We want a robot vacuum cleaner with its own charging dock, for people in flats who have hard floors, short rugs and a pet. They want the daily hair and crumbs gone without doing anything but emptying it. We sell it under our brand and a contract maker builds it, 50,000 a year, so the top has to look good in a living room, wipe clean and not scratch.

It must get under furniture, so 95 mm high at most, and the body no more than 370 mm across; soft bits may stick out past that. Robot and dock together stay under 3.3 kg. It should clean a strip at least 150 mm wide, pick up along skirting boards, pull 0.012 bar of suction and drive at 0.3 m/s. It holds 0.2 kg of dirt. It runs 1.5 hours on a charge from a 14.8 V battery, rated at 22 W, and is full again in 6 hours. It uses the wall adapter we already ship: 19 V, 0.6 A, with a 5.5 x 2.1 mm barrel plug, either in the dock or straight into the robot. It has to cross 5 mm door strips, stop at stairs, and turn away from a chair leg after a push of no more than 5 N. Owners empty it and pull hair off whatever turns underneath without tools.

The maker is a plastics moulder with a hand assembly line. Their tools can have side slides but no lifters, and the line has screwdrivers and small presses, no welding.

## Design

Coordinates: x runs aft from the body's centre, y to the robot's right, z up from the floor.

**What the floor and the furniture ask**

The robot weighs about 2.7 kg (26.5 N, an estimate). The hard cases are a 5 mm strip under the caster, a full bin behind the axle, a stalled wheel and a knock on the bumper. Hair rules out exposed gears.

**Fitting a wide head between two wheels**

1. *Wheel motors ahead of the axle.* With motors on the axle, their tails would reach in to y 64. Even with the body grown to 370 mm, only about 165 mm would remain between them. The head's ends need 43 mm, which leaves 122 mm of roller. So each motor lies at the front of a swinging gear case, beside the battery. The head gets 211 mm and its rubber blades are 168 mm long.

2. *Flat top.* Over the bin the stack is: tub to z 44, fan motor to 68, bin roof to 71, shell deck to 79, glass to 82.5. A laser turret of some 20 mm would break the 95 mm limit. A gyro chip, not drawn, and wheel encoders steer instead, which gives a poorer map.

3. *Fan inside the bin.* A fan in the chassis would take about 62 mm of the bin's 203 mm width and need an air seal at every removal. In the bin, it needs only two sprung contacts to the chassis. The price is that the bin can't be rinsed whole, so the tub unclips from the fan.

4. *Glass top.* A 305 x 3 mm toughened disc weighs 545 g. Acrylic would save about 280 g but scratches. A 0.5 mm foam tape takes up the difference in growth: 71e-6 x 150 mm x 25 K = 0.27 mm.

**Getting hair off two kinds of floor**

5. *Two rollers turning against each other.* Six rubber blades work on hard floors. Four rows of bristles, 51 mm across, work on rugs and cover the gaps between the blades. A single roller would be shorter but a compromise on both floors. One motor, at about 12,500 rpm under load, drives them at 14.4:1 and 10.6:1, so the bristles turn at 870 rpm and the rubber at 1,180 rpm.

6. *Floating head.* It hangs on pins at its rear and swings 1.5° down and 3° up. Its underside is ramped, so a strip lifts it. The roller holder's rear slopes up by 0.5 mm, which puts it at z 5.3 with the head at its upper stop; flat, it would be at 4.8 and rub on a 5 mm strip.

7. *Side brushes.* Their hubs sit at y ±97 and reach 73 mm, so the tips reach almost y 170 while the bumper ends at 166. The hubs' undersides lie at z 5.4, because at 3.4 they would rub on a 5 mm strip. That leaves the arms 4 mm of height under the chassis, so the tufts are only 2.4 mm thick.

8. *Rollers out by hand.* A holder under their idle ends hooks in at the front and latches at the rear.

**Traction, strips and balance**

9. *Sprung arms.* Each spring pulls 10.1 N at 50 mm above the pivot, and the axle lies 64 mm behind it: 10.1 x 50 / 64 = 7.9 N at the tyre. An estimated 9.2 N or more of weight keeps the arm on its stop at rest. The wheel drops 22 mm when unloaded.

10. *Drive.* The ratio is 44/12 x 44/12 x 54/12 = 60.5. The motor gives 0.008 x 60.5 x 0.75 = 0.36 N m; I rate it at 0.3. At a friction of 0.6 the two tyres push 11 N, which takes 0.19 N m each. At 82 rpm a 70 mm tyre runs 0.3 m/s.

11. *Caster.* A 26 mm ball meeting a 5 mm step needs a push of 1.28 times its load. That load is at most 26.5 − 18.4 = 8.1 N, so 10.4 N. The tyres' 11 N only just covers it.

12. *Steel trim bar.* Full, the bin adds 0.2 kg x 108 mm = 21.6 kg mm behind the axle. A 136 g bar over the caster gives back 15.7 kg mm. It is dead weight, accepted so that the bin can stay at the rear.

13. *Gears.* Each mesh pairs unlike materials: brass on plastic, then acetal on nylon. Grease that doesn't craze ABS goes into all five gearboxes. The last nylon pinion carries 0.3 / 0.0162 = 18.5 N, about 26 MPa at the tooth root.

**Touching and seeing**

14. *Bumper.* It slides 3.5 mm on two springs of 0.29 N/mm, preloaded by 4.2 mm. That makes 2.4 N at rest and 4.5 N at the stop. Two light gates see it move.

15. *Stairs.* Three infrared sensors look down, at the nose and ahead of each wheel. The nose one leads the caster's contact by 39 mm. Braking from 0.3 m/s at 3 m/s² takes 15 mm.

**Power and leads**

16. Four 18650 cells give 14.8 V x 2.5 Ah = 37 Wh. The charger takes 0.5 x 16.65 / (19 x 0.9) = 0.49 A from the adapter.

17. The dock's studs press two pads beside the caster; a barrel socket in the right flank does the same job. Plugged leads run over the chassis to the main board, with slack at the arm pivots. The battery plugs in outside its bay.

**Making**

- Housings, covers, wheel hubs and impeller: injection-moulded ABS, mostly 1.6 to 2 mm thick, with draft. Edges where the mould halves shut on each other lean about 3°. Shell, bumper and bin fascia are painted, with a hard clear coat on top.
- Bin clips: their barbs are formed through slots above them, so no lifter is needed.
- Bin tub and sensor windows: moulded polycarbonate.
- Side gearbox halves: moulded nylon. Caster fork and bearing caps: moulded acetal.
- Trim bar and roller shafts: sawn from bar, then drilled or grooved. Springs: coiled. Circuit boards: etched and reflow-soldered.
- Gears: moulded acetal and nylon; motor pinions hobbed from brass.
- Tyres and blades: TPE moulded over their cores. Bin lip and rub strip: pressed rubber.
- Charge pads, contacts and leaves: blanked strip, nickel-plated.
- Couplings, caster stem and dock studs: cold-headed.
- Bought: motors, cells, glass, bronze bushes, pins, switches, filter element, radio, screws.

**Assembly**

1. Build wheel modules, side gearboxes, head, rollers, caster, bin and dock aside.
2. Fit pads, cliff sensors, caster, trim bar, side gearboxes and light gates to the chassis.
3. Put head and wheel modules in from below; hook on the springs.
4. Fit drop switches, boards, contact leaves, flank panels and leads.
5. Fit bumper, springs and strips; slide in the bin; screw on the top shell from below; lay tape and glass.
6. Fit pivot blocks, battery and cover, rollers, holder and side brushes.

Service: bin, filter and rollers need no tools, and a side brush has one screw. A wheel module needs the top shell off, because its spring hooks on above the chassis.

**Check against the brief**

- Height 95 mm: met, 83.
- Width 370 mm: met, 331 over the bumper.
- Mass 3.3 kg: 2.9 estimated; to be weighed.
- Strip 150 mm: met, 168.
- Skirting: to be tested. Along a wall the brush tips reach about 4 mm past the bumper. In a corner the brushes reach 37 mm past the rim, and the corner's point is 69 mm away.
- Suction 0.012 bar: probably missed. The impeller's tip runs at 41 m/s, so air density x speed² is 0.020 bar, and the fan must turn 60% of that into pressure. Backward-curved blades usually manage about half, so it needs a faster motor: √(0.6 / 0.5) x 15,000 = 16,400 rpm, to be tested.
- Speed 0.3 m/s: met, 82 x 60.5 = 4,960 rpm from a 9,500 rpm motor.
- Dirt 0.2 kg: missed. The tub has about 0.4 l, but only 0.13 l lies below its mouth's sill, enough only for sand. A flap at the mouth must keep the rest in; how it opens to the air and the thrown dirt, and falls shut again, has to be worked out. Then 0.2 kg fits if the dirt packs to 0.2 / 0.4 = 0.5 kg/l, to be tested with hair and crumbs.
- Run 1.5 h: not shown. At 22 W it is 14.8 x 2.5 / 22 = 1.68 h, but the motors alone draw about 1.5 A and the electronics up to 0.12 A more: 2.5 / 1.62 = 1.54 h, which ageing cells soon lose. 3 Ah cells would charge for 6 h before the taper, so the other motors must draw less, the more so as the faster fan takes about (16.4 / 15)³ = 1.3 times its power. With 2 Ah cells it would stop after 2 / 1.62 = 1.23 h.
- Charge in 6 h: 2.5 / 0.5 = 5 h plus the taper; to be tested.
- 5 mm strips: missed, with no real margin in grip. The tyres need a friction of √(35² − 30²) / 30 = 0.60 to climb, which is all that I count on. They need a grippier compound, to be tested on dusty strips. The rest clears the strip as drawn: the side brushes' hubs are at z 5.4, and the head's rear, at its upper stop, is at 5.2. Moulding scatter and soft tyres can use up that 0.2 mm, so the head's rear must be cut higher.
- Stairs: missed in reverse, else to be tested. Nothing looks down behind, so it could fall on someone: a sensor must go behind each wheel, where room has to be found.
- Push 5 N: 4.5 N from the springs head-on; friction and slanting knocks to be tested. At 0.3 m/s stopping takes 15 mm, and the bumper gives 3.5. So the controller slows the robot to 0.08 m/s when the nose's infrared sees something ahead: the light gates trip at 1.4 mm, and stopping then takes 0.08² / (2 x 3) = 1.1 mm more, 2.5 mm in all. Missed for any leg that the infrared doesn't see, where the bumper would have to give 1.4 + 15 = 16.4 mm; whether it sees thin or dark ones is to be tested.
- No tools: met for emptying and for the rollers. Missed for the side brushes, which have a screw each, and for the wheels and the caster, which come out only with the top shell off. Brushes, caster and the ball in its fork must snap in by hand; snaps that hold on a rug and still let go to fingers have to be worked out. We ask the buyer whether the wheels may stay a workshop job.
- Adapter: plug and voltage fit. The current is to be tested: charging takes 0.49 A, and the robot's 3.3 V electronics up to 0.5 x 3.3 / (19 x 0.9) = 0.10 A more, which leaves almost nothing of the 0.6 A.
- Top: the glass wipes clean and resists scratches; the painted rim round it has a hard clear coat, because bare paint scratches easily. The coat is softer than glass and can still be scratched; how easily is to be tested.
- Hair and crumbs on hard floors and short rugs: pick-up to be tested.
- Maker: nothing is welded; the toolmaker has yet to confirm that no moulding needs a lifter.

Weak spots: at the 0.6 N m peak the last nylon pinion sees about 51 MPa, so the controller cuts a wheel's motor when its encoder has stood still for 0.5 s. Damp nylon yields at about that stress, so the driver's 1.4 A limit must come down too; slipping the tyres takes only 0.19 N m. The spring's horn on the ABS gear case carries about 5 MPa for good, and its creep needs a long test.

**Not yet safe near stairs**

The model that follows has no sensors behind the wheels, no flap at the bin's mouth, no grippier tyres, no faster fan motor, no thriftier motors for the rest, no lower current limit for the wheels, no higher rear on the head, and no snaps for the brushes, the caster and its ball. All of these hold up its release, and so do the buyer's answer on the wheels and any chair leg that the infrared turns out to miss, for which there is no cure yet.

design.py (build123d, millimetres) builds the pieces and their assembly, and ends with product, the parts list, where each made piece names the folder of its shop programs. Its other words: bodies: what moves as one, the first standing still; joins: how the copies of a body hold; joints: a tree, each at 0 in the pose drawn; stops: copies that meet at the end of a range; couples: gears, screws, belts and cables; followers: pushed along until they touch; rolls: how it runs on the floor; springs: their two ends; cables: drawn only; order: each copy with the way it comes from, and how far; show: about six seconds of the product at work; along: threaded on before the wire is fixed; beside: lies by the product; bends: pressed aside as the other moves; yearly: how many are made in a year; spec: the ratings, loads, sizes and flows of such a product; drives: what moves each axis; tools: tool points with their payload. Part 1 of 4:

FILE: design.py
"""Round robot vacuum cleaner with tandem rollers, and its dock. The nose points to -x; +y is the robot's right."""

import math
from functools import cache

from build123d import *
from build123d.topology import SkipClean


# Mouldings
WALL = 2
THIN = 1.6
DRAFT, LEAST_DRAFT = 0.7, 0.55
SHUT_OFF_DRAFT = 3.2  # of an edge along which the mould's halves shut on each other
COVE, THIN_COVE, ROOT = WALL / 2, THIN / 2, 0.5  # inside radii: where walls meet, and at the roots of ribs and bosses
GATE_MARK = 0.6  # the most that a cut gate stands proud
PILOT_SMALL, PILOT_LARGE = 1.7, 2.3  # for tapping screws 2.2 and 2.9
CLEAR_SMALL, CLEAR_LARGE = 2.4, 3.2
HANDS = (-1, 1)  # left, right

# Body
BODY_R = 163
BELLY_Z, RIM_Z, TOP_Z = 10, 19, 83
FLOOR_Z = BELLY_Z + WALL
FLAT_FRONT_R, FLAT_REAR_R, NECK_R = 137, 145, 151  # where the underside turns up, and the neck inside the bumper
FLANGE_Z = RIM_Z + 0.2
FLANGE_TOP = FLANGE_Z + WALL
GLASS_R, GLASS_Z, GLASS_T = 152.5, 79, 3
DECK_Z = GLASS_Z - WALL
TAPE_R, TAPE_T = (130, 150), 0.5  # a ring of foam tape holds the glass, and gives as the shell grows with heat
SHELL_END_X, SHELL_END_R = 2, 157.6  # at its ends the wall has a return, which widens upward to this radius
SHELL_SCREWS = [(-20, 41), (83, 122)]  # from below, in the battery's bay and behind the pivot blocks
SHELL_PROP = (-57, 96)
PANEL_ANGLE, PANEL_W, PANEL_TOP = 66, 48.4, 42
PANEL_Z = (RIM_Z + PANEL_TOP) / 2

# Bumper
BUMPER_END_X, BUMPER_TRAVEL, BUMPER_PLAY, BUMPER_YAW = -7, 3.5, 2, 0.6  # it slides rearward and swings about its nose, so that one end gives alone and its ends need side play
SHOE_X = -15  # its rear ends ride on the flange here, so that a high knock can't cock it
BUMPER_R, BUMPER_LOW_R, LIP_R = 164.3, 165.8, 157.5
WINDOW_ANGLE, WINDOW_Z = 73, (42, 62)
RUB_Z, RUB_T, RUB_NOSE_Z = (19.5, 33.5), 1.5, 32.5
STRIP_R, STRIP_Z = 155, 16.2
STRIP_SCREW_R, STRIP_ANGLES = 161.3, (13, 50, 79)
RETURN_Y, RETURN_X, RETURN_Z = 46, (-143.5, -124.5), 25.4  # the bumper's springs
GATE_X, GATE_Y, GATE_GAP, VANE_GAP = -122.5, 80, 8, 1.4  # its light gates

# Pockets of the chassis
BAY_X = (-62.5, -13.5)  # battery and wheel motors
COVER_X, COVER_SEAM_Y = (-64, -11.5), 48.6
COVER_SCREW_X, BATTERY_SCREW_Y = -16.5, 30.5
BRACKET_SCREWS = [(COVER_SCREW_X, 55.5), (-67.5, 124)]
SEAT_Z = 14  # where the covers' screw cups meet the chassis
FRONT_ROOF_Z, HEAD_ROOF_Z, ARCH_R = 57, 66, 38.8
FRONT_DECK_Z, HEAD_DECK_Z = FRONT_ROOF_Z + WALL, HEAD_ROOF_Z + WALL
HEAD_BAY_Y, ARM_BAY_X, ARM_BAY_Y, WHEEL_BAY_Y = 106.7, 29.5, (108.7, 128.7), (122, 148)
BLOCK_CORNERS = [(77, 102.3), (77, 135.5), (109.5, 112.5), (101, 102.3)]
BLOCK_SCREW, BLOCK_SEAT_Z = (93, 117), 26
RAIL_Z = 43.95  # the bin slides on this
BAY_CORNER = (106, HEAD_BAY_Y), (111.3, 114.9)  # where its bay flares
TAB_WINDOW_Y, TAB_WINDOW_Z = (18, 30), 15.5  # for the battery cover
LEAD_WAY = (-27, -15.5, 4, 20, 2)  # passes the battery lead's three-way JST VH plug
SHELL_SEATS = list(zip(SHELL_SCREWS, (FRONT_DECK_Z, RAIL_Z)))

# Underside fittings
CASTER_X, CASTER_TRAIL, CASTER_R, WELL_R, WELL_Z = -111, 7, 13, 23.5, 36.2
STEM_TOP = 46.2
TRIM_X, TRIM_W, TRIM_L, TRIM_T, TRIM_SCREW = -108.5, 25, 72, 10, (-104, 31.5)  # a steel bar that keeps the caster down with a full bin
STEM_PROFILE = [(0, -18), (1.7, -18), (2, -17.4), (2, 0), (3.5, 0), (3.5, 1.2), (3.1, 1.6), (0, 1.6)]
PAD_CORNERS = [(-111, 28), (-111, 57), (-123, 57), (-135, 28)]
PAD_T, PAD_R, PAD_BEND, PAD_TAB_X, PAD_TAB_W, PAD_TAB_TOP = 0.5, 3, 0.8, -117, 4, 14.7
BLADE_X, BLADE_Y, BLADE_W, BLADE_Z = PAD_CORNERS[0][0] + PAD_BEND, 43, 2.8, (13.5, 20)  # tab 2.8 x 0.5, DIN 46244
CLIFFS = [(-143.5, 0, 90), (-50.5, 136.3, 180), (-50.5, -136.3, 180)]  # x, y, heading of the board's ear
CLIFF_L, CLIFF_W, CLIFF_Z, CLIFF_EAR = 31, 10.6, (18.4, 26.4), 19.5
CLIFF_WALL, CLIFF_EYE = 1.4, 4.6  # the black wall between sender and receiver, and their distance from it

# Gears: 20 degrees, pinions shifted out and their wheels in. In all five gearboxes, teeth, pins and journals run in a synthetic PTFE grease that doesn't craze ABS
MODULE, SHIFT, BACKLASH = 0.6, 0.3, 0.14
PINION_T, CLUSTER_T, FINAL_T = 12, 44, 54
TRANSFER_T, IDLER_T, BRISTLE_T, RUBBER_T = 28, 26, 30, 22
FINE_MODULE, FINE_PINION_T, FINE_WHEEL_T = 0.5, 10, 50
FACE, LEVEL = 3.5, 4  # tooth width, and the step from stage to stage
CLUSTER_RIM_R, FINE_RIM_R = 10.6, 10.2  # inside the toothed rims
PIN_D, PIN_BORE, PIN_SEAT, SKIN = 2, 2.2, 1.97, 0.7  # the pins stand in blind holes at both ends
PIN_SLOT = 0.25  # each way: it takes up the scatter of two mouldings' pin distances
BUSH_GRIP = 0.04  # by which a bush's seat is smaller than the bush: 0.5% of strain at most
PINION_W, PINION_BORE, FINE_PINION_W, FINE_PINION_BORE = 4.2, 2.28, 3.8, 1.98

# Wheel modules; points are (x, z)
AXLE, PIVOT, WHEEL_MOTOR = (7, 35), (-57, 19), (-42, 35)
TYRE_R, HUB_R, TYRE_Y, TYRE_W, TREAD_SLOTS = 35, 29, 128.5, 17.5, 30
CASE_Y, CASE_SEAM_Y, LID_Y = 109.5, 121, 126
ARM_GEAR_Y, JOURNAL_Y, ARM_PIN_Y = 112, 115.8, 106.2
ARM_SCREWS = [(-29, 48), (-9.5, 21), (-53, 35)]
DROP = 19  # degrees that an arm swings down
HORN_X, HORN_Y, HOOK_Z = (-56, -50), 117.5, 69
HORN_FOOT, HORN_TAPER_Z = 5, 60  # the horn widens towards its root, from below where it meets its stop
SPRING_Y, SPRING_POST_X, SPRING_NECK = 119.2, 27, 4.6
SPRING_X = (HORN_X[0] + 2, SPRING_POST_X + SPRING_NECK / 2)  # inside its hooks: the horn's hole, and the far side of the post's neck
SPRING_TENSION = 1.4  # N, wound into its closed coils
FIN_Y, FIN_TOP = 110.5, 67.5  # on the horn: it presses the drop switch in the last 3 mm of the wheel's drop
SWITCH_X, SWITCH_Y, SWITCH_H, SWITCH_HOLE = -32.75, 107.5, 5.8, 3.25

# Side brushes
BRUSH_X, BRUSH_Y, DISH_R = -87, 97, 19.5
BRUSH_HUB_R, BRUSH_ARM_R, BRUSH_R, BRUSH_ARMS, TUFT_Z, TUFT_FLAT = 11.5, 20, 73, 5, 7.5, 12
BRUSH_HUB_Z, BRUSH_SHAFT, TUFT_D = 5.4, 14.5, 2.4  # the hub's underside clears a 5 mm strip; the shaft's end, from its gear's face
BRUSH_ANGLES = {-1: 212, 1: 0}
BOX_Z, BOX_H, BOX_R, BOX_STEP = 18, 12, 15.2, FINE_MODULE * (FINE_PINION_T + FINE_WHEEL_T) / 2
BOX_EARS = [(-18.5, 0), (2 * BOX_STEP + 18.5, 0)]
BOX_SCREWS = [(2 * BOX_STEP + 8, -6), (2 * BOX_STEP + 8, 6)]

# Cleaning head; points are (x, z)
HEAD_X, HEAD_Y, HEAD_Z = (-10, 75), 105.5, (4, 61)
RUBBER_AXIS, RUBBER_R, BLADES = (10, 14.5), 13.5, 6
BRISTLE_AXIS, BRISTLE_R, CORE_R = (50, 25.5), 25.5, 6.25  # the head sinks by its weight until the floor bends the blades by 0.4 and the bristles by 0.7; at its stop, both by 1
TUFT_ROWS, TUFTS_A_ROW, TUFT_PITCH, TUFT_TWIST, TUFT_ROOT_R = 4, 24, 7, 15, 3.3
ROLLER_Y = (-90.2, 83.5)
CHEEK_Y, CHEEK_SEAM_Y, HEAD_GEAR_Y = 84, 98.7, 88.5
HOLDER_Y, COVER_BUSH_Y = -90.5, HEAD_GEAR_Y + 3 * LEVEL + 0.2
HEAD_PIVOT, HEAD_MOTOR, SINK, FLOAT = (86, 24), (6, 46), 1.5, 3  # degrees that it can sink and rise
CHEEK_SCREWS = [(-5, 27), (36, 55), (67, 56.5)]
COVER_SCREWS = [(-5, 55), (-5, 18), (52, 56), (69, 13)]
LUG_X, LUG_Y = -15.5, (70, 83)
BAR_RAMP, BAR_NOTCH = [(-10, 12.5), (-5.4, 8.5)], (18, 37)  # the front bar's underside starts above the belly, and leads a sill under the head
SKID = [(-3, 9.3), (5.8, 4), (71, 4), (75, 5.2)]  # the holder's underside
PARTITION_Y, SPIGOT_X = (-97.2, -94.6), 80  # the trough's left wall, and how far its roof and sides reach into the bin
CAP, CAP_Y, SHAFT_Y, CLIP_GROOVE = 11, (-97.2, -90.6), (-99, 78), (3.2, 0.65, 0.95)  # square bearing caps; groove DIN 6799: diameter, width, from the shaft's end
TOE_Y, TOE_Z, CATCH_X, CATCH_Z, TAB_Z = (-103.2, -97.5), 13, (56, 70), 12, 8  # the holder hooks in at the front and latches at the rear
HEX, COUPLING_HEAD = 7, 4.2  # the couplings
COUPLING_PROFILE = [(0, 0), (2.48, 0), (2.48, 12.2), (1.98, 12.7), (1.98, 19.5), (1.6, 20), (0, 20)]  # the knurl on the thin end passes freely through the journal's bush

# Bin
BIN_X, BIN_Y, BIN_FLARE_X, BIN_ANGLE, BIN_R = 77.1, 101.5, 103, 45.8, 160.5
BIN_BACK_X, BIN_TOP_Z, TOP_WALL, TUB_TOP_Z, FASCIA_X = 152, 71, 1.8, 44, 112
MOUTH_Y, MOUTH_Z = (-97.9, 86.7), (22, 56.6)
SHELF_Z, HOOD_TOP = TUB_TOP_Z + THIN, MOUTH_Z[1] + THIN
TUB_FOOT_Z = BELLY_Z - 0.6
TUB_WALL, TUB_CORNER_R, TONGUE_T = 1.8, 1.5, 1.3  # a tongue under the fan housing closes the tub's rim
COMB_X, COMB_Y, DUCT_Y = 71.5, 83.5, 49
BIN_SCREWS = [(102, 93), (142, 52)]
CLIP_X, CLIP_Z, CLIP_BAR, CLIP_TAIL = (87.5, 95.5), 32.5, 7.3, 60  # each clip rocks on two torsion bars when its tail is pressed
LIP_X, LIP_Y, LIP_Z, LIP_T = (79.3, 88), 89, 13.6, 1.8  # its foot lies in a recess under the tub's floor
LIP_SCREWS = [(84.5, -71), (84.5, 0), (84.5, 71)]
FAN_X, FAN_R, FAN_LID_Z = 118, 26, 55.2
FAN_SCREWS = [(95, -26), (95, 31), (141, -26)]
IMPELLER_DISH_R, VANE_R = 10.4, 14.5  # the floor of the dish, which clears the heads of the motor's screws, and where the blades begin
FILTER_X, FILTER_R, FILTER_Z = (101, 147.4), 40, 34.5
GASKET_T, GASKET_GAP, GASKET_H = 1.5, 1.1, 4
LATCH_Y, LATCH_Z, LATCH_X, LATCH_TRAVEL = 15.5, 47, 151, 2.5
LATCH_SPRING_X, LATCH_EAR, GUIDE_TOP, HOOK_L, HOOK_H = 155.2, 2, 66, 4.4, 1.6
CONTACT_Y, CONTACT_Z, CONTACT_T = 9, 67.1, 0.4
BIN_CONTACT_X, BIN_CONTACT = 92, (-13, 5.4, -3, 3, 0.8)
LEAF_X, LEAF_Z = 60, 71

# Boards
BOARD_T = 1.6
MAIN_X, MAIN_Y, MAIN_Z = (-92, -26), 52, 63
MAIN_SCREWS = [(-76, -30), (-76, 30), (-31, -47), (-31, 47)]
DISPLAY_X, TOUCH_X, TOUCH_PITCH = -60, -45, 16
NOSE_R, NOSE_ANGLE, NOSE_Z, NOSE_POST_R, NOSE_POST_ANGLE = (128, 146), 40, 47, 137, 24
EYE_ANGLES, EYE_GAP, BEACON_AT = (-30, 0, 30), 10, (-134, 17)  # the infrared pairs for obstacles, each astride a bumper rib, and the dock's receivers
RADIO_AT, RADIO_Z = (45, -50), 70
SOCKETS = {  # the mouths of the main board's sockets: x, y, heading
    **{name: (MAIN_X[0], y, 180) for name, y in (("left brush", -45), ("left gate", -34), ("nose cliff", -18), ("nose", 0), ("pads", 22), ("right gate", 34), ("right brush", 45))},
    **{name: (MAIN_X[1], y, 0) for name, y in (("radio", -30), ("fan", -19), ("battery", 12), ("roller", 30))},
    **{name: (x, -MAIN_Y, -90) for name, x in (("left cliff", -77), ("left drop", -68.5), ("left wheel", -56.5), ("speaker", -42.5))},
    **{name: (x, MAIN_Y, 90) for name, x in (("right cliff", -77), ("right drop", -68.5), ("right wheel", -56.5), ("power", -42))},
}
CLIFF_SOCKET_X, PLUG_H = -11.5, 2.4
VH_PITCH, ZH_PITCH, PICO_PITCH = 3.96, 1.5, 1.25  # JST VH for the battery, JST ZH for the drop switches, Molex PicoBlade for the speaker

# Dock, in its own frame: x from its back toward the robot
DOCK_AT, DOCK_HEADING = (-362, -154), 25
DOCK_Y, DOCK_H, TOWER_X, TOWER_TOP_X, RAMP_X, RAMP_Z, DOCK_Z = 100, 80, 61, 50, 138, 8, 1
STUD_X, STUD_Y, STUD_TOP, STUD_LEAF_X, STUD_LEAF_Z, STUD_LEAF_T = 110, 44, 15.5, 50, 4.4, 0.8  # the pads press the studs in by 2, with 1.7 N each
STUD_SEAT_Z = STUD_LEAF_Z + STUD_LEAF_T
STUD_R, STUD_H, STUD_LEAF = 3.4, STUD_TOP - STUD_SEAT_Z, (-5, STUD_X - STUD_LEAF_X + 4, -6, 6, 1)
DOCK_SCREWS, DOCK_SEAT_Z = [(9, -80), (9, 80), (41, -64), (41, 64)], 3
DOCK_LID_GATE = (13, 0)
DOCK_FEET = [(22, -84), (22, 84), (100, -50), (100, 50)]
DOCK_BOARD_X, DOCK_BOARD_Y, DOCK_BOARD_Z, DOCK_BOARD_SCREWS = (5, 28), 46, 58, [(10, -40), (10, 40)]
BEAM_X, BEAM_PITCH = 21.5, 6.2  # three lamps with a fin between each two
DOCK_JACK, DOCK_SOCKETS = (43, 12), {"supply": (22, -DOCK_BOARD_Y, -90), "studs": (22, DOCK_BOARD_Y, 90)}


# ---------------------------------------------------------------- outlines and features


def polar(r, angle, centre=(0, 0)):
    return centre[0] + r * math.cos(math.radians(angle)), centre[1] + r * math.sin(math.radians(angle))


def bearing(a, b):
    """The direction from a to b, in degrees."""
    return math.degrees(math.atan2(b[1] - a[1], b[0] - a[0]))


def between(a, to_a, b, to_b, side):
    """The point at these distances from a and b, left (1) or right (-1) of the way from a to b."""
    d = math.dist(a, b)
    return polar(to_a, bearing(a, b) + side * math.degrees(math.acos((to_a**2 + d**2 - to_b**2) / (2 * to_a * d))), a)


def swung(point, centre, angle):
    return polar(math.dist(point, centre), bearing(centre, point) + angle, centre)


def both(points):
    return [(x, hand * y) for x, y in points for hand in HANDS]


def rect(x0, x1, y0, y1, r=0):
    with BuildSketch() as outline:
        with Locations(((x0 + x1) / 2, (y0 + y1) / 2)):
            Rectangle(abs(x1 - x0), abs(y1 - y0))
        if r:
            fillet(outline.vertices(), r)
    return outline.sketch


def poly(points, r=0):
    """A polygon; a point's third number is the radius of that corner."""
    with BuildSketch() as outline:
        Polygon(*[point[:2] for point in points], align=None)
        if r:
            fillet(outline.vertices(), r)
        for x, y, radius in (point for point in points if len(point) == 3 and point[2]):
            fillet(outline.vertices().sort_by_distance((x, y))[0], radius)
    return outline.sketch


def coved(outline, r, *corners):
    """An outline with its corners next to these points rounded, or all of them."""
    with BuildSketch() as rounded:
        add(outline)
        fillet([rounded.vertices().sort_by_distance(corner)[0] for corner in corners] or rounded.vertices(), r)
    return rounded.sketch


def disc(r, centre=(0, 0)):
    with BuildSketch() as outline:
        with Locations(centre):
            Circle(r)
    return outline.sketch


def path(*steps):
    """A closed outline. A step is a point, reached by a line, or a pair of points that an arc runs through."""
    edges, here = [], steps[0]
    for step in (*steps[1:], steps[0]):
        if isinstance(step[0], tuple):
            edges.append(Edge.make_three_point_arc(here, *step))
            here = step[1]
        elif math.dist(here, step) > 1e-6:
            edges.append(Edge.make_line(here, step))
            here = step
    with BuildSketch() as outline:
        add(Face(Wire(edges)))
    return outline.sketch


def belt(circles):
    """The outline that a belt takes round these (centre, radius), given anticlockwise."""
    ways = [bearing(a, b) - math.degrees(math.acos((r - s) / math.dist(a, b))) for (a, r), (b, s) in zip(circles, circles[1:] + circles[:1])]
    steps = []
    for (centre, r), start, end in zip(circles, ways[-1:] + ways, ways):
        steps += [polar(r, start, centre), (polar(r, start + (end - start) % 360 / 2, centre), polar(r, end, centre))]
    return path(*steps)


def prisms(outlines, z0, z1, draft=DRAFT, plane=Plane.XY):
    """Solids that have these outlines at z0 and narrow by the draft toward z1."""
    solids = []
    for outline in outlines if isinstance(outlines, list) else [outlines]:
        for face in outline.faces():
            way = (0, 0, abs(z1 - z0))
            solid = Solid.extrude_taper(face, way, draft) if draft else Solid.extrude(face, way)
            solids.append(plane.location * Pos(0, 0, z0) * (solid if z1 > z0 else solid.mirror(Plane.XY)))
    return solids


def cones(points, d, z0, z1, draft=DRAFT, plane=Plane.XY):
    """Round posts or core pins, d across at z1 and widening by the draft toward z0."""
    height, grown = abs(z1 - z0), abs(z1 - z0) * math.tan(math.radians(draft))
    seats = [Plane((x, y, z0), x_dir=(1, 0, 0), z_dir=(0, 0, z1 - z0)) for x, y in points]
    return [plane.location * (Solid.make_cone(d / 2 + grown, d / 2, height, seat) if draft else Solid.make_cylinder(d / 2, height, seat)) for seat in seats]


def tray(outline, z0, z1, r, draft=DRAFT, plane=Plane.XY):
    """A prism that is rounded but for its mouth at z0: the room of a pocket, or the outside over it."""
    solid = prisms(outline, z0, z1, draft)[0]
    mouth = solid.edges().filter_by_position(Axis.Z, z0, z0)
    return plane.location * solid.fillet(r, solid.edges() - mouth)


def flare(outline, z0, z1, plane=Plane.XY):
    """A solid that has this outline at z0 and widens toward z1, as steel must that shuts on steel."""
    grown = offset(outline, abs(z1 - z0) * math.tan(math.radians(SHUT_OFF_DRAFT)), kind=Kind.INTERSECTION, mode=Mode.PRIVATE)
    return prisms(grown, z1, z0, SHUT_OFF_DRAFT, plane)[0]


def blend(r, over=0):
    """Rounds the edges where the last feature meets the piece, or those of them that are over this long."""
    fillet([edge for edge in edges(Select.NEW) if edge.length > over], r)


def coves(r, *points):
    """Rounds the inside corners of the piece that lie nearest these points."""
    for point in points:
        fillet(edges().sort_by_distance(Vertex(*point))[0], r)


def bosses(points, d, floor, top, r=ROOT, draft=DRAFT, plane=Plane.XY):
    """Posts that are d across at the top, with a cove where they stand on the floor."""
    height = abs(top - floor)
    centre = (d / 2 + (height - r) * math.tan(math.radians(draft)) + r, r)
    boss = turned(path((0, -0.3), (centre[0], -0.3), (centre[0], 0), (polar(r, 225, centre), polar(r, 180 + draft, centre)), (d / 2, height), (0, height)))
    add([plane.location * Plane((*point, floor), x_dir=(1, 0, 0), z_dir=(0, 0, top - floor)).location * boss for point in points])


def pad(outlines, z0, z1, draft=DRAFT, plane=Plane.XY, mode=Mode.ADD):
    add(prisms(outlines, z0, z1, draft, plane), mode=mode)


def pocket(outlines, z0, z1, draft=DRAFT, plane=Plane.XY):
    pad(outlines, z0, z1, draft, plane, Mode.SUBTRACT)


def posts(points, d, z0, z1, draft=DRAFT, plane=Plane.XY):
    add(cones(points, d, z0, z1, draft, plane))


def holes(points, d, z0, z1, draft=0, plane=Plane.XY):
    add(cones(points, d, z0, z1, draft, plane), mode=Mode.SUBTRACT)


def pilots(points, d, mouth, floor, plane=Plane.XY):
    """Cored holes for tapping screws: d across 2 mm in, and drafted."""
    holes(points, d - 2 * (abs(floor - mouth) - 2) * math.tan(math.radians(LEAST_DRAFT)), mouth, floor, LEAST_DRAFT, plane)


def turned(profile, centre=(0, 0), start=0, arc=360):
    """A profile of (radius, z) points, or a sketch of it, revolved about an upright axis."""
    face = (poly(profile) if isinstance(profile, list) else profile).face()
    return Pos(*centre) * Rot(0, 0, start) * Solid.revolve(Plane.XZ * face, arc, Axis.Z)


def block(x0, x1, y0, y1, z0, z1):
    return Solid.make_box(abs(x1 - x0), abs(y1 - y0), abs(z1 - z0), Plane((min(x0, x1), min(y0, y1), min(z0, z1))))


def aft_of(x, z, lean):
    """All that lies behind a cross plane through (x, z), which leans aft by this angle as it rises."""
    edge = lambda height: (x + (height - z) * math.tan(math.radians(lean)), height)
    return prisms(poly([edge(-40), (220, -40), (220, 120), edge(120)]), -220, 220, 0, SIDE)[0]


def mirrored(part, plane=Plane.XZ):
    with BuildPart() as other:
        add(mirror(part, about=plane, mode=Mode.PRIVATE), clean=False)
    return other.part


def teeth(count, module=MODULE, shift=0):
    """Spur gear outline with a tooth on +x; each flank is an arc on its involute."""
    pitch_r = module * count / 2
    base_r, root_r, tip_r = pitch_r * math.cos(math.radians(20)), pitch_r - (1.25 - shift) * module, pitch_r + (0.95 + shift) * module
    involute = lambda r: math.tan(a := math.acos(min(base_r / r, 1))) - a
    thickness = module * (math.pi / 2 + 2 * shift * math.tan(math.radians(20))) - BACKLASH / 2
    half = lambda r: math.degrees(thickness / (2 * pitch_r) + involute(pitch_r) - involute(r))
    steps, mid_r = [], (root_r + tip_r) / 2
    for k in range(count):
        flank = lambda r, side: polar(r, 360 * k / count + side * half(r))
        steps += [flank(root_r, -1), (flank(mid_r, -1), flank(tip_r, -1)), flank(tip_r, 1), (flank(mid_r, 1), flank(root_r, 1))]
    return path(*steps)


def flats(d, across):
    """A round shaft with two flats."""
    with BuildSketch() as outline:
        Circle(d / 2)
        Rectangle(d + 1, across, mode=Mode.INTERSECT)
    return outline.sketch


def hexagon(across, centre=(0, 0)):
    return poly([polar(across / math.sqrt(3), 60 * k, centre) for k in range(6)])


def folded(line, t, r):
    """The edge view of a strip: line is its middle, r the inside radius of its bends."""
    sides = []
    for side in (1, -1):
        steps = [polar(side * t / 2, bearing(line[0], line[1]) + 90, line[0])]
        for a, b, c in zip(line, line[1:], line[2:]):
            turn = (bearing(b, c) - bearing(a, b) + 180) % 360 - 180
            way = math.copysign(1, turn)
            start = polar(-(r + t / 2) * math.tan(math.radians(abs(turn) / 2)), bearing(a, b), b)
            centre = polar(r + t / 2, bearing(a, b) + way * 90, start)
            steps += [tuple(polar(r + t / 2 - way * side * t / 2, bearing(centre, start) + turn * k / 2, centre) for k in range(3))]
        sides.append(steps + [polar(side * t / 2, bearing(line[-2], line[-1]) + 90, line[-1])])
    out, back = sides
    return path(out[0], *[s for p, q, e in out[1:-1] for s in (p, (q, e))], out[-1], back[-1], *[s for p, q, e in back[-2:0:-1] for s in (e, (q, p))], back[0])


SIDE = Plane.XZ  # outlines in (x, z); its heights are -y
FRONT = Plane.YZ  # outlines in (y, z); its heights are x

# Centres that follow from the tooth counts
STAGE = MODULE * (PINION_T + CLUSTER_T) / 2
ARM_SECOND = polar(MODULE * (PINION_T + FINAL_T) / 2, 167, AXLE)
ARM_FIRST = between(WHEEL_MOTOR, STAGE, ARM_SECOND, STAGE, -1)
HEAD_TRANSFER = polar(MODULE * (TRANSFER_T + BRISTLE_T) / 2, 164, BRISTLE_AXIS)
HEAD_FIRST = between(HEAD_MOTOR, STAGE, HEAD_TRANSFER, STAGE, 1)
HEAD_IDLER = between(RUBBER_AXIS, MODULE * (RUBBER_T + IDLER_T) / 2, HEAD_TRANSFER, MODULE * (TRANSFER_T + IDLER_T) / 2, -1)
ARM_MOTOR_ANGLE, HEAD_MOTOR_ANGLE = bearing(WHEEL_MOTOR, ARM_FIRST) + 90, bearing(HEAD_MOTOR, HEAD_FIRST) + 90
ARM_MOTOR_SCREWS = [polar(r, ARM_MOTOR_ANGLE, WHEEL_MOTOR) for r in (-8, 8)]
HEAD_MOTOR_SCREWS = [polar(r, HEAD_MOTOR_ANGLE, HEAD_MOTOR) for r in (-8, 8)]
LUG_Z = swung((LUG_X, FLOOR_Z), HEAD_PIVOT, -SINK)[1]
STRIP_SCREWS = [polar(STRIP_SCREW_R, 180 - angle) for angle in STRIP_ANGLES]
NOSE_SCREWS = both([polar(NOSE_POST_R, 180 - NOSE_POST_ANGLE)])
CLIFF_SCREWS = [polar(CLIFF_EAR, heading, (x, y)) for x, y, heading in CLIFFS]
TRIM_HOLES = [(8.8, [(CASTER_X - TRIM_X, 0)]), (2.5, both([(TRIM_SCREW[0] - TRIM_X, TRIM_SCREW[1])]))]
SWITCH_SCREW, SWITCH_PEG = (SWITCH_X, SWITCH_Y - SWITCH_HOLE), (SWITCH_X, SWITCH_Y + SWITCH_HOLE)
TUFTS = [(-84 + TUFT_PITCH * k, (360 / TUFT_ROWS * row + TUFT_TWIST * int(abs(k - (TUFTS_A_ROW - 1) / 2))) % 360) for row in range(TUFT_ROWS) for k in range(TUFTS_A_ROW)]  # y, angle


# ---------------------------------------------------------------- chassis and covers


@cache
def hull(inset=0):
    """The right half of the underside, carried up: a neck inside the bumper, and the full round behind it."""
    low, front = BELLY_Z + inset, [(FLAT_FRONT_R - inset / 4, BELLY_Z + inset), (NECK_R - inset, 17 + inset * 0.6), (NECK_R - inset + 0.1, FLANGE_Z, 0 if inset else 0.7)]
    rear = [(FLAT_REAR_R - inset / 4, low), (BODY_R - 2.5 * inset, RIM_Z - 1.2), (BODY_R - 2.5 * inset, RIM_Z)]
    top, behind = [(BODY_R - 2.6, 90), (0, 90)], aft_of(SHELL_END_X + inset, RIM_Z, -1)
    with BuildPart() as body:
        add(turned([(0, low), *front, (BODY_R - 2.6, FLANGE_Z), *top] if not inset else [(0, low), *front, (front[-1][0], 90), (0, 90)], arc=180) - behind)
        add(turned([(0, low), *rear, (BODY_R - 2.6, RIM_Z), *top] if not inset else [(0, low), *rear, (rear[-1][0], 90), (0, 90)], arc=180) & behind)
    return body.part


def wheel_arch(grow):
    (x, z), r = (AXLE[0], AXLE[1] - 1), ARCH_R + grow
    foot = r / math.cos(math.radians(DRAFT)) + (z - BELLY_Z) * math.tan(math.radians(DRAFT))
    with BuildPart() as arch:
        pad(path((x - foot, BELLY_Z), (x + foot, BELLY_Z), polar(r, DRAFT, (x, z)), (polar(r, 90, (x, z)), polar(r, 180 - DRAFT, (x, z)))), -110, -160, 0, SIDE)
        pad(rect(-60, 60, WHEEL_BAY_Y[0] + 4 - grow, WHEEL_BAY_Y[1] + grow), BELLY_Z, 80, mode=Mode.INTERSECT)
        fillet(arch.edges() - arch.edges().filter_by_position(Axis.Z, BELLY_Z, BELLY_Z) - arch.edges().filter_by(Axis.Y), COVE + grow)
    return arch.part


def bin_outline(inset=0, back=None, front=BIN_X):
    """The bin from above: straight sides that flare to the rim; back cuts the round off square."""
    r, y = BIN_R - inset, BIN_Y - inset
    corner = BIN_ANGLE - math.degrees(inset / r) - 0.2
    end = math.degrees(math.acos((back - inset) / r)) if back else 0
    flare = BIN_FLARE_X + inset / 2
    if back:
        rear = [(polar(r, -(corner + end) / 2), polar(r, -end)), polar(r, end), (polar(r, (corner + end) / 2), polar(r, corner))]
    else:
        rear = [((r, 0), polar(r, corner))]
    return path((front + inset, y), (front + inset, -y), (flare, -y), polar(r, -corner), *rear, (flare, y))


def bracket_outline(gap=0):
    x0, x1, y = COVER_X[0] - gap, COVER_X[1] + gap, BRACKET_SCREWS[1][1]
    ear = BRACKET_SCREWS[1]
    return path((x0, COVER_SEAM_Y + 0.2 - gap), (x1, COVER_SEAM_Y + 0.2 - gap), (x1, ARM_BAY_Y[0] - 0.4 + gap), (-45 + gap, ARM_BAY_Y[0] - 0.4 + gap), (-45 + gap, y + 4.5 + gap),
                (ear[0], y + 4.5 + gap), ((ear[0] - 4.5 - gap, y), (ear[0], y - 4.5 - gap)), (x0, y - 4.5 - gap))


def cliff_place(x, y, heading):
    return Pos(x, y) * Rot(0, 0, heading)


def cliff_outline(grow=0):
    return rect(-CLIFF_L / 2 - grow, CLIFF_L / 2 + grow, -CLIFF_W / 2 - grow, CLIFF_W / 2 + grow, 4 + grow)


def cliff_chamber(grow=0):
    """Half of a cliff sensor: the receiver's, or turned round the sender's."""
    return cliff_outline(grow) & rect(CLIFF_WALL / 2 + 0.25 - grow, CLIFF_L, -CLIFF_W, CLIFF_W)


def spring_seat(x, y, way, length):
    """A U that takes a bumper spring's end at x, and is open along this way."""
    return poly([(x + way * dx, y + dy) for dx, dy in ((length, -5.5), (-1.8, -5.5), (-1.8, 5.5), (length, 5.5), (length, 3.7), (0, 3.7), (0, -3.7), (length, -3.7))][::-way])


def box_place(hand):
    return Pos(BRUSH_X, hand * BRUSH_Y, BOX_Z) * Rot(0, 0, -90 * hand)


def bay_mouth(more=0):
    """All behind the edge of the head's roof, which is the bin's stop."""
    return aft_of(BIN_X + 0.25 - more, HEAD_ROOF_Z, -SHUT_OFF_DRAFT)


def bay_corner(more=0):
    """All behind the slanted end of the bin's right rail."""
    return Pos(*BAY_CORNER[0]) * Rot(0, 0, bearing(*BAY_CORNER) - 90) * aft_of(0.1 - more, RIM_Z, -SHUT_OFF_DRAFT)

@cache
def make_chassis():
    x0, x1 = BAY_X
    brush, well, scallop = (BRUSH_X, BRUSH_Y), (CASTER_X, 0), polar(NECK_R + 2.6, 180 - STRIP_ANGLES[0])
    head_stop = swung((HEAD_X[0] + 10, HEAD_Z[1]), HEAD_PIVOT, -FLOAT)
    horn_stop = swung((HORN_X[1], 0), PIVOT, -DROP), swung((HORN_X[1], 80), PIVOT, -DROP)
    slot_end = horn_stop[0][0] + (FRONT_DECK_Z - horn_stop[0][1]) * math.tan(math.radians(DROP))
    with BuildPart() as housings:  # what stands over the pockets
        add(tray(rect(x0 - WALL, ARM_BAY_X + WALL, -9, ARM_BAY_Y[1] + WALL), BELLY_Z, FRONT_DECK_Z, COVE + WALL))
        add(tray(rect(x1 + 0.1, BIN_X + 7, -3, HEAD_BAY_Y + WALL - 0.1), BELLY_Z, HEAD_DECK_Z, COVE + WALL))
        blend(COVE)
        add(wheel_arch(WALL))
        blend(COVE)
        add(tray(rect(20, AXLE[0] + 40.6, WHEEL_BAY_Y[0] - WALL, 135), BELLY_Z, 30, COVE + WALL))
        blend(COVE)
        pad(poly([(75, 104), (112, 104), (113, 112.6), (75, 139.4)]), BELLY_Z, RAIL_Z)
        blend(COVE)
        pad(rect(x0 - 5, 120, -12, 155), 0, FLOOR_Z, 0)  # the floor that they stand on
        blend(THIN_COVE)
        pad(rect(63.5, 76, HEAD_BAY_Y, 113), BELLY_Z, 19)
        blend(ROOT)
        pad(rect(COVER_X[0] - WALL, x0, -9, ARM_BAY_Y[1]), BELLY_Z, SEAT_Z, 0)
        add(turned([(0, BELLY_Z), (WELL_R + 3.2, BELLY_Z), (WELL_R + 3.2, FLOOR_Z), (WELL_R + WALL, FLOOR_Z, COVE), (WELL_R + WALL - 0.4, WELL_Z + WALL, COVE + WALL), (4.2, WELL_Z + WALL, ROOT / 2),
                    (4, STEM_TOP - 0.2), (0, STEM_TOP - 0.2)], well))
        add(turned([(0, BELLY_Z), (DISH_R + 3, BELLY_Z), (15, BOX_Z), (0, BOX_Z)], brush))
        posts([BRACKET_SCREWS[1]], 11.6, BELLY_Z, SEAT_Z + 1.6)
        pad(rect(BRACKET_SCREWS[1][0] - 3, x0 - 0.5, BRACKET_SCREWS[1][1] - 3, BRACKET_SCREWS[1][1] + 3, 1), BELLY_Z, 24)
        posts([(BRUSH_X, BRUSH_Y - BOX_EARS[0][0])], 5.6, BELLY_Z, BOX_Z + BOX_H - 3.5)
        bosses([(BRUSH_X, BRUSH_Y - BOX_EARS[1][0])], 5.6, FLOOR_Z, BOX_Z + BOX_H - 3.5)
        posts([NOSE_SCREWS[1]], 4.2, BELLY_Z, NOSE_Z, LEAST_DRAFT)
        bosses([MAIN_SCREWS[1]], 4.2, FLOOR_Z, MAIN_Z, draft=LEAST_DRAFT)
        bosses([TRIM_SCREW], 4.4, FLOOR_Z, WELL_Z + WALL, draft=LEAST_DRAFT)
        posts([(GATE_X + 8, GATE_Y)], 4.6, BELLY_Z, FLANGE_TOP + 0.2)
        pad([rect(GATE_X - 2, GATE_X, GATE_Y - 5, GATE_Y + 5), rect(GATE_X - 1, GATE_X + 7, GATE_Y - 0.8, GATE_Y + 0.8)], BELLY_Z, FLANGE_TOP + 0.2)
        posts([scallop], 12, BELLY_Z, FLANGE_TOP)
        pad(rect(RETURN_X[1] - 9, RETURN_X[1] + 1, RETURN_Y - 0.9, RETURN_Y + 0.9), BELLY_Z, RETURN_Z - 3.6)  # cradle of a bumper spring
        pad(spring_seat(RETURN_X[1] - 0.2, RETURN_Y, -1, 4), BELLY_Z, RETURN_Z + 4, LEAST_DRAFT)
        pad([cliff_place(*cliff) * cliff_outline(1.6) for cliff in CLIFFS[:2]] + [rect(-138, CASTER_X - WELL_R + 2, -9, 10)], BELLY_Z, CLIFF_Z[1])
        posts(CLIFF_SCREWS[1:2], 5.6, BELLY_Z, CLIFF_Z[1])
        pad([Rot(0, 0, PANEL_ANGLE + side * 8.4) * rect(154.5, 158.5, -1, 1) for side in HANDS], BELLY_Z, 34)  # behind a flank panel
        add(hull(), mode=Mode.INTERSECT)
    with BuildPart() as half:
        add(hull() & block(-200, 200, 0, 200, 0, FLANGE_TOP))
        add(block(SHELL_END_X + WALL - 0.1, 200, 0, 200, RIM_Z, 30), mode=Mode.SUBTRACT)
        add(block(-200, BUMPER_END_X - 1, 0, 200, FLANGE_Z, 30) - prisms(disc(BODY_R, (BUMPER_TRAVEL, -BUMPER_PLAY)), 0, 40, 0)[0], mode=Mode.SUBTRACT)
        add(hull(WALL), mode=Mode.SUBTRACT)
        add(housings.part)
        # notches in the flange for the bumper's screw columns, for its nose rib, which guides it, and for its end lugs, which are its stops
        pocket([rect(x - 8, x + BUMPER_TRAVEL + 2.6, y - BUMPER_PLAY - 2.6, y + BUMPER_PLAY + 2.6, 2.5) for x, y in STRIP_SCREWS], FLANGE_Z, FLANGE_TOP, 0)
        pocket(rect(-170, BUMPER_TRAVEL - LIP_R + 1.2, -9, 1.25), FLANGE_Z, FLANGE_TOP, 0)
        pocket(rect(BUMPER_END_X - 2.55, BUMPER_END_X + BUMPER_TRAVEL, LIP_R - 1.2 - BUMPER_PLAY, 170), FLANGE_Z, FLANGE_TOP, 0)
        holes([scallop], 8, BELLY_Z, FLANGE_Z, DRAFT)
        # pockets, open to the floor
        for outline, roof in (
            (rect(x0, x1, -9, COVER_SEAM_Y - 1.1), FRONT_ROOF_Z),
            (poly([(x0, COVER_SEAM_Y + 1.1), (x1, COVER_SEAM_Y + 1.1), (x1, ARM_BAY_Y[0]), (ARM_BAY_X, ARM_BAY_Y[0]), (ARM_BAY_X, ARM_BAY_Y[1]), (x0, ARM_BAY_Y[1])]), FRONT_ROOF_Z),
            (rect(COVER_X[1], BIN_X + 9, -9, HEAD_BAY_Y), HEAD_ROOF_Z),
            (rect(20, AXLE[0] + 38.9, WHEEL_BAY_Y[0], 133), 28),
            (poly([(77, HEAD_BAY_Y + WALL), (93, HEAD_BAY_Y + WALL), (93, 100), (116, 100), (116, 108.3), (77, 136)]), RAIL_Z - WALL),
        ):
            add(tray(outline, BELLY_Z, roof, COVE), mode=Mode.SUBTRACT)
        add(wheel_arch(0), mode=Mode.SUBTRACT)
        pocket(rect(77, 94, 100, 112), BELLY_Z, RIM_Z - 3)
        pocket(poly([(BIN_X - 0.3, -9), (170, -9), (170, 116.9), (109.4, 116.9), *BAY_CORNER[::-1], (BIN_X - 0.3, HEAD_BAY_Y)]), BELLY_Z, 70, LEAST_DRAFT)  # the bin's bay
        add(bay_mouth() & block(0, 90, -9, 116, RAIL_Z, 70), mode=Mode.SUBTRACT)  # the mould shuts along the ends of its walls, so they lean
        add(bay_corner() & block(100, 120, 100, 120, RIM_Z, 70), mode=Mode.SUBTRACT)
        pocket(belt([((HEAD_PIVOT[0], 8), 1.9), (HEAD_PIVOT, 1.6)]), -100, -110, 0, SIDE)  # saddle of the head's pin
        pocket([bracket_outline(0.2), rect(COVER_X[0] - 0.2, COVER_X[1] + 1, -9, COVER_SEAM_Y + 1)], BELLY_Z, FLOOR_Z, 0)
        pocket(rect(x1 - 1, COVER_X[1] + 1, LUG_Y[0] - 1.2, LUG_Y[1] + 1.2), BELLY_Z, LUG_Z + 9)  # way for the head's lug
        pocket(rect(65.5, 75, 104, 111), BELLY_Z, 17)  # room for a fingertip beside the head
        add(turned([(0, 0), (WELL_R, 0), (WELL_R, BELLY_Z), (WELL_R - 0.4, WELL_Z, COVE), (2.17, WELL_Z), (2.06, STEM_TOP), (0, STEM_TOP)], well), mode=Mode.SUBTRACT)
        add(turned([(0, 0), (DISH_R, 0), (DISH_R, BELLY_Z), (14, BOX_Z - WALL), (5, BOX_Z - WALL), (5, BOX_Z), (0, BOX_Z)], brush), mode=Mode.SUBTRACT)
        # bosses of the covers: a pilot from below, cored from above
        seats = [(COVER_SCREW_X, BATTERY_SCREW_Y), BRACKET_SCREWS[0]]
        spans = [(BATTERY_SCREW_Y - 4, BATTERY_SCREW_Y + 4), (COVER_SEAM_Y - 0.5, BRACKET_SCREWS[0][1] + 3.2)]
        pad([rect(COVER_SCREW_X - 3.6, x1 + 1.2, *span, 1) for span in spans], FRONT_ROOF_Z + 1, SEAT_Z, LEAST_DRAFT)
        blend(ROOT)
        holes([*seats, BRACKET_SCREWS[1]], 9.2, BELLY_Z, SEAT_Z)
        add([tray(rect(COVER_SCREW_X - 2, x1 - 0.4, y0 + 1.6, y1 - 1.6), FRONT_DECK_Z, 24, THIN_COVE, LEAST_DRAFT) for y0, y1 in spans], mode=Mode.SUBTRACT)
        pocket(rect(COVER_SCREW_X - 1.5, x1 - 0.6, COVER_SEAM_Y + 1.6, BRACKET_SCREWS[0][1] - 2.7), 24.5, SEAT_Z + WALL, LEAST_DRAFT)
        bosses([BLOCK_SCREW], 6, RAIL_Z - WALL, BLOCK_SEAT_Z)
        pilots([*seats, BRACKET_SCREWS[1]], PILOT_LARGE, SEAT_Z, 24)
        pilots([BLOCK_SCREW], PILOT_LARGE, BLOCK_SEAT_Z, RAIL_Z)
        pad([rect(x, x + 1.6, -9, y) for x, y in ((-54, 33), (-31, 36))], FRONT_ROOF_Z + 1, 50.5)  # ribs over and round the battery
        blend(ROOT)
        pad(rect(x0 - 0.4, -60.5, 11, 12.8), FRONT_ROOF_Z + 0.5, 28, LEAST_DRAFT)
        pad(rect(x0 - 0.4, -50, 35, 36.8), FRONT_ROOF_Z + 0.5, 28, LEAST_DRAFT)
        blend(ROOT)
        pad(rect(-23.5, COVER_SCREW_X - 2.5, BATTERY_SCREW_Y - 1.9, BATTERY_SCREW_Y - 0.1), FRONT_ROOF_Z + 1, 28, LEAST_DRAFT)
        blend(ROOT)
        pocket(rect(COVER_X[0] - 0.9, x0 + 1, *TAB_WINDOW_Y), BELLY_Z, TAB_WINDOW_Z)  # window for a tab of the battery cover
        pocket(rect(COVER_X[0] - 4, COVER_X[0] - 0.7, *TAB_WINDOW_Y), FLOOR_Z, TAB_WINDOW_Z, 0)
        # on top
        posts([(SPRING_POST_X, SPRING_Y)], 6.4, FRONT_ROOF_Z + 0.2, HOOK_Z - 0.6)
        posts([(SPRING_POST_X, SPRING_Y)], SPRING_NECK, HOOK_Z - 1, HOOK_Z + 1, 0)  # the spring's eye lies round this neck, under the screw's head
        posts([SWITCH_PEG], 1.85, FRONT_DECK_Z - 0.5, FRONT_DECK_Z + 3, 0)
        posts([SWITCH_SCREW], 4, FRONT_ROOF_Z + 0.5, FRONT_ROOF_Z - 3)
        posts([(LEAF_X, CONTACT_Y)], 5, HEAD_ROOF_Z + 0.5, HEAD_ROOF_Z - 2)
        pad(rect(ARM_SECOND[0] - 1, ARM_SECOND[0] + 1, ARM_BAY_Y[0] - 0.5, LID_Y - 1), FRONT_ROOF_Z + 1, ARM_SECOND[1] + 16.1, 0)  # the robot rests on its wheel arms here
        bosses([MAIN_SCREWS[3]], 4.6, FRONT_DECK_Z, MAIN_Z)
        bosses([(LEAF_X, CONTACT_Y)], 5, HEAD_DECK_Z, LEAF_Z)
        pad(rect(head_stop[0] - 2, head_stop[0] + 1, 90, 96), HEAD_ROOF_Z + 1, head_stop[1], 0)  # the head's upper stop
        for point, z in SHELL_SEATS:
            holes([point], CLEAR_LARGE, z, z - WALL)
        pilots([(SPRING_POST_X, SPRING_Y)], PILOT_LARGE, HOOK_Z + 1, FRONT_DECK_Z)
        pilots([SWITCH_SCREW], 1.4, FRONT_DECK_Z, FRONT_ROOF_Z - 3)
        pilots([TRIM_SCREW], PILOT_SMALL, WELL_Z + WALL, WELL_Z - 13)
        pilots([(LEAF_X, CONTACT_Y)], PILOT_SMALL, LEAF_Z, HEAD_ROOF_Z - 2)
        pilots([(BRUSH_X, BRUSH_Y - x) for x, _ in BOX_EARS], PILOT_LARGE, BOX_Z + BOX_H, BOX_Z - WALL)
        pilots([NOSE_SCREWS[1]], PILOT_SMALL, NOSE_Z, NOSE_Z - 16)
        pilots([MAIN_SCREWS[1]], PILOT_SMALL, MAIN_Z, MAIN_Z - 16)
        pilots([MAIN_SCREWS[3]], PILOT_SMALL, MAIN_Z, FRONT_ROOF_Z)
        pilots([(GATE_X + 8, GATE_Y)], PILOT_SMALL, FLANGE_TOP + 0.2, 14)
        pocket(rect(HORN_X[0] - 0.5, slot_end, FIN_Y - 0.8, CASE_SEAM_Y + 1), FRONT_ROOF_Z - 1, FRONT_DECK_Z, 0)  # its rear end stops the wheel's drop
        pocket([rect(-30, -20, 58, 72, 2), rect(*LEAD_WAY)], FRONT_ROOF_Z - 1, FRONT_DECK_Z, 0)  # cable ways
        pocket(rect(0, 10, 24, 36, 2), HEAD_ROOF_Z - 1, HEAD_DECK_Z, 0)
        pocket(rect(CASTER_X + WELL_R + 0.9, CASTER_X + WELL_R + 9, 2.5, 3.5), BELLY_Z, BELLY_Z + 0.5, 0)  # marks behind the caster's well
        holes([(43, 113)], 3.5, BELLY_Z, BELLY_Z + 0.5)  # dimple behind the wheel's arm
        # field of the charge pad, and slots for its tabs and its blade
        pocket(pad_outline(1.8), BELLY_Z, BELLY_Z + PAD_T, 0)
        pocket([rect(PAD_TAB_X - 2.2, PAD_TAB_X + 2.2, y - side * 0.4, y + side * 1.3) for (_, y), side in zip(PAD_CORNERS, HANDS)], BELLY_Z, FLOOR_Z, 0)
        pocket(rect(BLADE_X - 1.2, BLADE_X + 0.5, BLADE_Y - 1.7, BLADE_Y + 1.7), BELLY_Z, FLOOR_Z, 0)
        # sockets of the cliff sensors: two black chambers each; nothing hangs below the bumper's edge, and the wall between them is flush with the nose's slope
        places = [cliff_place(*cliff) for cliff in CLIFFS[:2]]
        rims = prisms([place * cliff_outline(1.4) for place in places], FLANGE_Z, STRIP_Z)
        add([rim - hull(1) for rim in rims])
        chambers = [place * Rot(0, 0, turn) for place in places for turn in (0, 180)]
        pocket([place * cliff_chamber(0.25) for place in chambers], CLIFF_Z[1], CLIFF_Z[0], LEAST_DRAFT)
        pocket([place * cliff_chamber(-0.7) for place in chambers], BELLY_Z, CLIFF_Z[0])
        pocket([place * rect(5, 8.5, -CLIFF_W / 2 - GATE_MARK - 0.1, CLIFF_W / 2 + GATE_MARK + 0.1) for place in chambers], CLIFF_Z[1], CLIFF_Z[1] - THIN)  # room for the marks of the windows' gates
        add(block(-200, 200, -50, 0, 0, 90), mode=Mode.SUBTRACT)
        # coves on the flange and the sloping floor: round the wheel's arch, the brush's dish and the pivot block's housing, along the front wall's ledge, and at the posts
        arch_y, slope_z = WHEEL_BAY_Y[1] + WALL, (FLOOR_Z + RIM_Z) / 2
        coves(THIN_COVE, (-ARCH_R / 2, arch_y, FLANGE_TOP), (ARCH_R / 2, arch_y, slope_z), (BRUSH_X - DISH_R + 3, BRUSH_Y + 6, slope_z), (BRUSH_X, BRUSH_Y - DISH_R - 1, FLOOR_Z))
        coves(ROOT, (AXLE[0] + ARCH_R + WALL, arch_y - 7, slope_z), (BLOCK_SCREW[0], BLOCK_SCREW[1] + 9, RIM_Z - WALL))
        coves(THIN_COVE, *[(x - WALL, y, z) for x, z in ((COVER_X[0], FLOOR_Z), (x0, SEAT_Z)) for y in (TAB_WINDOW_Y[0] / 2, BRUSH_Y - DISH_R)])
        coves(ROOT, (CLIFF_SCREWS[1][0] - 3, CLIFF_SCREWS[1][1], FLANGE_TOP), (GATE_X + 10, GATE_Y, FLOOR_Z), (RETURN_X[1] + 1.6, RETURN_Y, FLOOR_Z), (SPRING_POST_X - 3.3, SPRING_Y, FRONT_DECK_Z))
    with BuildPart() as left:
        add(mirrored(half.part))
        posts([RADIO_AT], 5, HEAD_DECK_Z - 1, RADIO_Z)
        posts([RADIO_AT], 5, HEAD_ROOF_Z + 0.5, HEAD_ROOF_Z - 2)
        pilots([RADIO_AT], PILOT_SMALL, RADIO_Z, HEAD_ROOF_Z - 2)
        pilots(CLIFF_SCREWS[2:], PILOT_SMALL, CLIFF_Z[1], CLIFF_Z[1] - 6)
    with BuildPart() as chassis:
        add(half.part)
        add([solid & hull() for solid in cones(CLIFF_SCREWS[:1], 5.6, BELLY_Z, CLIFF_Z[1])])
        pilots(CLIFF_SCREWS[:2], PILOT_SMALL, CLIFF_Z[1], CLIFF_Z[1] - 6)
        with SkipClean():
            add(left.part, clean=False)
    return chassis.part


def screw_cups(points):
    """Counterbored seats in a cover of the underside."""
    posts(points, 8.7, FLOOR_Z - 0.5, SEAT_Z, 0)
    holes(points, 6, BELLY_Z, 12.5)
    holes(points, CLEAR_LARGE, BELLY_Z, SEAT_Z)


@cache
def make_battery_cover():
    with BuildPart() as cover:
        pad(rect(*COVER_X, -COVER_SEAM_Y + 0.1, COVER_SEAM_Y - 0.1, 0.5), BELLY_Z, FLOOR_Z, 0)
        screw_cups(both([(COVER_SCREW_X, BATTERY_SCREW_Y)]))
        tab = poly([(COVER_X[0], 11), (COVER_X[0] + 2, 11), (COVER_X[0] + 2, 13.6), (COVER_X[0] - 2.4, 13.6), (COVER_X[0] - 2.4, 12.6), (COVER_X[0] - 1.6, 12.1), (COVER_X[0], 12.1)])
        for y in (-29, 19):
            pad(tab, y, y + 10, 0, SIDE)
        pad([rect(-58, -26, y - 0.6, y + 0.6) for y in (-12, 12)], FLOOR_Z - 0.5, 13.4, 0)  # ribs under the battery
        pocket(rect(-55, -26, -30.5, 30.5, 1), BELLY_Z, BELLY_Z + 0.2, 0)  # field for the rating label
    return cover.part


@cache
def make_right_bracket():
    lug = belt([((PIVOT[0], FLOOR_Z - 1), 4), (PIVOT, 3.7)])
    with BuildPart() as bracket:
        pad(bracket_outline(), BELLY_Z, FLOOR_Z, 0)
        screw_cups(BRACKET_SCREWS)
        for y0, y1 in ((CASE_Y - 5, CASE_Y - 0.2), (LID_Y + 0.2, ARM_BAY_Y[1] - 0.4)):  # the arm's pivot
            add(prisms(lug, -100, -130, 0, SIDE)[0] & prisms(rect(-70, 0, y0, y1), FLOOR_Z - 0.5, 25, LEAST_DRAFT)[0])
        pad([rect(x - 0.8, x + 0.8, 92, ARM_BAY_Y[1] - 1) for x in (PIVOT[0] - 2.6, PIVOT[0] + 2.6)] + [rect(PIVOT[0], -16, 105.5, 107.1)], FLOOR_Z - 0.5, 14.3, 0)  # ribs against the spring's pull
        holes([PIVOT], 2.96, -ARM_PIN_Y + 0.1, -130, 0, SIDE)  # blind: the pin lies between its floor and the chassis
        pocket([poly([polar(2.2, heading + 120 * k, at) for k in range(3)]) for at, heading in (((-16.5, 63.5), -90), ((-56, 122), 180))], BELLY_Z, BELLY_Z + 0.3, 0)  # arrows to the screws
    return bracket.part


def make_left_bracket():
    return mirrored(make_right_bracket())


@cache
def make_right_pivot_block():
    x, z = HEAD_PIVOT
    with BuildPart() as cover:
        pad(poly([(cx + dx, cy + dy) for (cx, cy), (dx, dy) in zip(BLOCK_CORNERS, ((0.3, 0), (0.3, -0.2), (-0.2, 0), (0, 0)))], 1.2), BELLY_Z, 19, 0)
        add(hull(WALL), mode=Mode.SUBTRACT)
        pad(rect(x - 5, x + 5, HEAD_BAY_Y + WALL + 0.5, 113), BELLY_Z, z + 1.5)
        posts([BLOCK_SCREW], 9.8, BELLY_Z, BLOCK_SEAT_Z)
        add(hull(), mode=Mode.INTERSECT)
        holes([BLOCK_SCREW], 6.4, BELLY_Z, BLOCK_SEAT_Z - 2, DRAFT)
        holes([BLOCK_SCREW], CLEAR_LARGE, BELLY_Z, BLOCK_SEAT_Z)
        pocket(belt([(HEAD_PIVOT, 1.6), ((x, z + 6), 1.9)]), -105, -114.6, 0, SIDE)  # saddle of the head's pin
    return cover.part


def make_left_pivot_block():
    return mirrored(make_right_pivot_block())


def pad_outline(gap=0):
    with BuildSketch() as outline:
        add(poly(PAD_CORNERS, PAD_R))
        if gap:
            offset(amount=gap)
    return outline.sketch


def charge_pad(folded_over):
    """Two tabs go up through the floor, and are then folded down on it; a third stays upright for the lead's receptacle."""
    z, top, y0, y1 = BELLY_Z + PAD_T / 2, FLOOR_Z + PAD_T / 2, PAD_CORNERS[0][1] - PAD_BEND, PAD_CORNERS[1][1] + PAD_BEND
    line = [(y0 + 2.8, top), (y0, top), (y0, z), (y1, z), (y1, top), (y1 - 2.8, top)] if folded_over else [(y0, PAD_TAB_TOP), (y0, z), (y1, z), (y1, PAD_TAB_TOP)]
    with BuildPart() as plate:
        pad(pad_outline(), BELLY_Z, BELLY_Z + PAD_T, 0)
        pad(folded(line, PAD_T, PAD_T), PAD_TAB_X - PAD_TAB_W / 2, PAD_TAB_X + PAD_TAB_W / 2, 0, FRONT)
        pad(folded([(PAD_TAB_X, z), (BLADE_X, z), (BLADE_X, BLADE_Z[1])], PAD_T, PAD_T), -BLADE_Y - BLADE_W / 2, -BLADE_Y + BLADE_W / 2, 0, SIDE)
    return plate.part


def make_right_charge_pad():
    return charge_pad(True)


def make_left_charge_pad():
    return mirrored(charge_pad(True))


@cache
def make_cliff_window():
    with BuildPart() as window:
        pad(cliff_chamber(0.1), CLIFF_Z[1], CLIFF_Z[0])
        pocket(cliff_chamber(-1.1), CLIFF_Z[1], CLIFF_Z[0] + 1.2)
    return window.part


# ---------------------------------------------------------------- shell and bumper


def panel_outline(grow, bottom=RIM_Z):
    """Its sides lean, because the shell's mould shuts along them"""
    y = lambda z: PANEL_W / 2 + grow - (z - PANEL_Z) * math.tan(math.radians(SHUT_OFF_DRAFT))
    top, r = PANEL_TOP + grow, 4 + grow
    return poly([(-y(bottom), bottom), (y(bottom), bottom), (y(top), top, r), (-y(top), top, r)])


def bin_opening():
    half = polar(BODY_R, BIN_ANGLE)[1] + 0.4
    return prisms(poly([(-half - 0.4, 0), (half + 0.4, 0), (half - 0.4, BIN_TOP_Z + 0.3), (-half + 0.4, BIN_TOP_Z + 0.3)]), 100, 260, 0, FRONT)[0]


def panel_openings():
    return [prisms(panel_outline(0.2, 0), 150, 260, 0, FRONT.rotated((0, 0, hand * PANEL_ANGLE)))[0] for hand in HANDS]
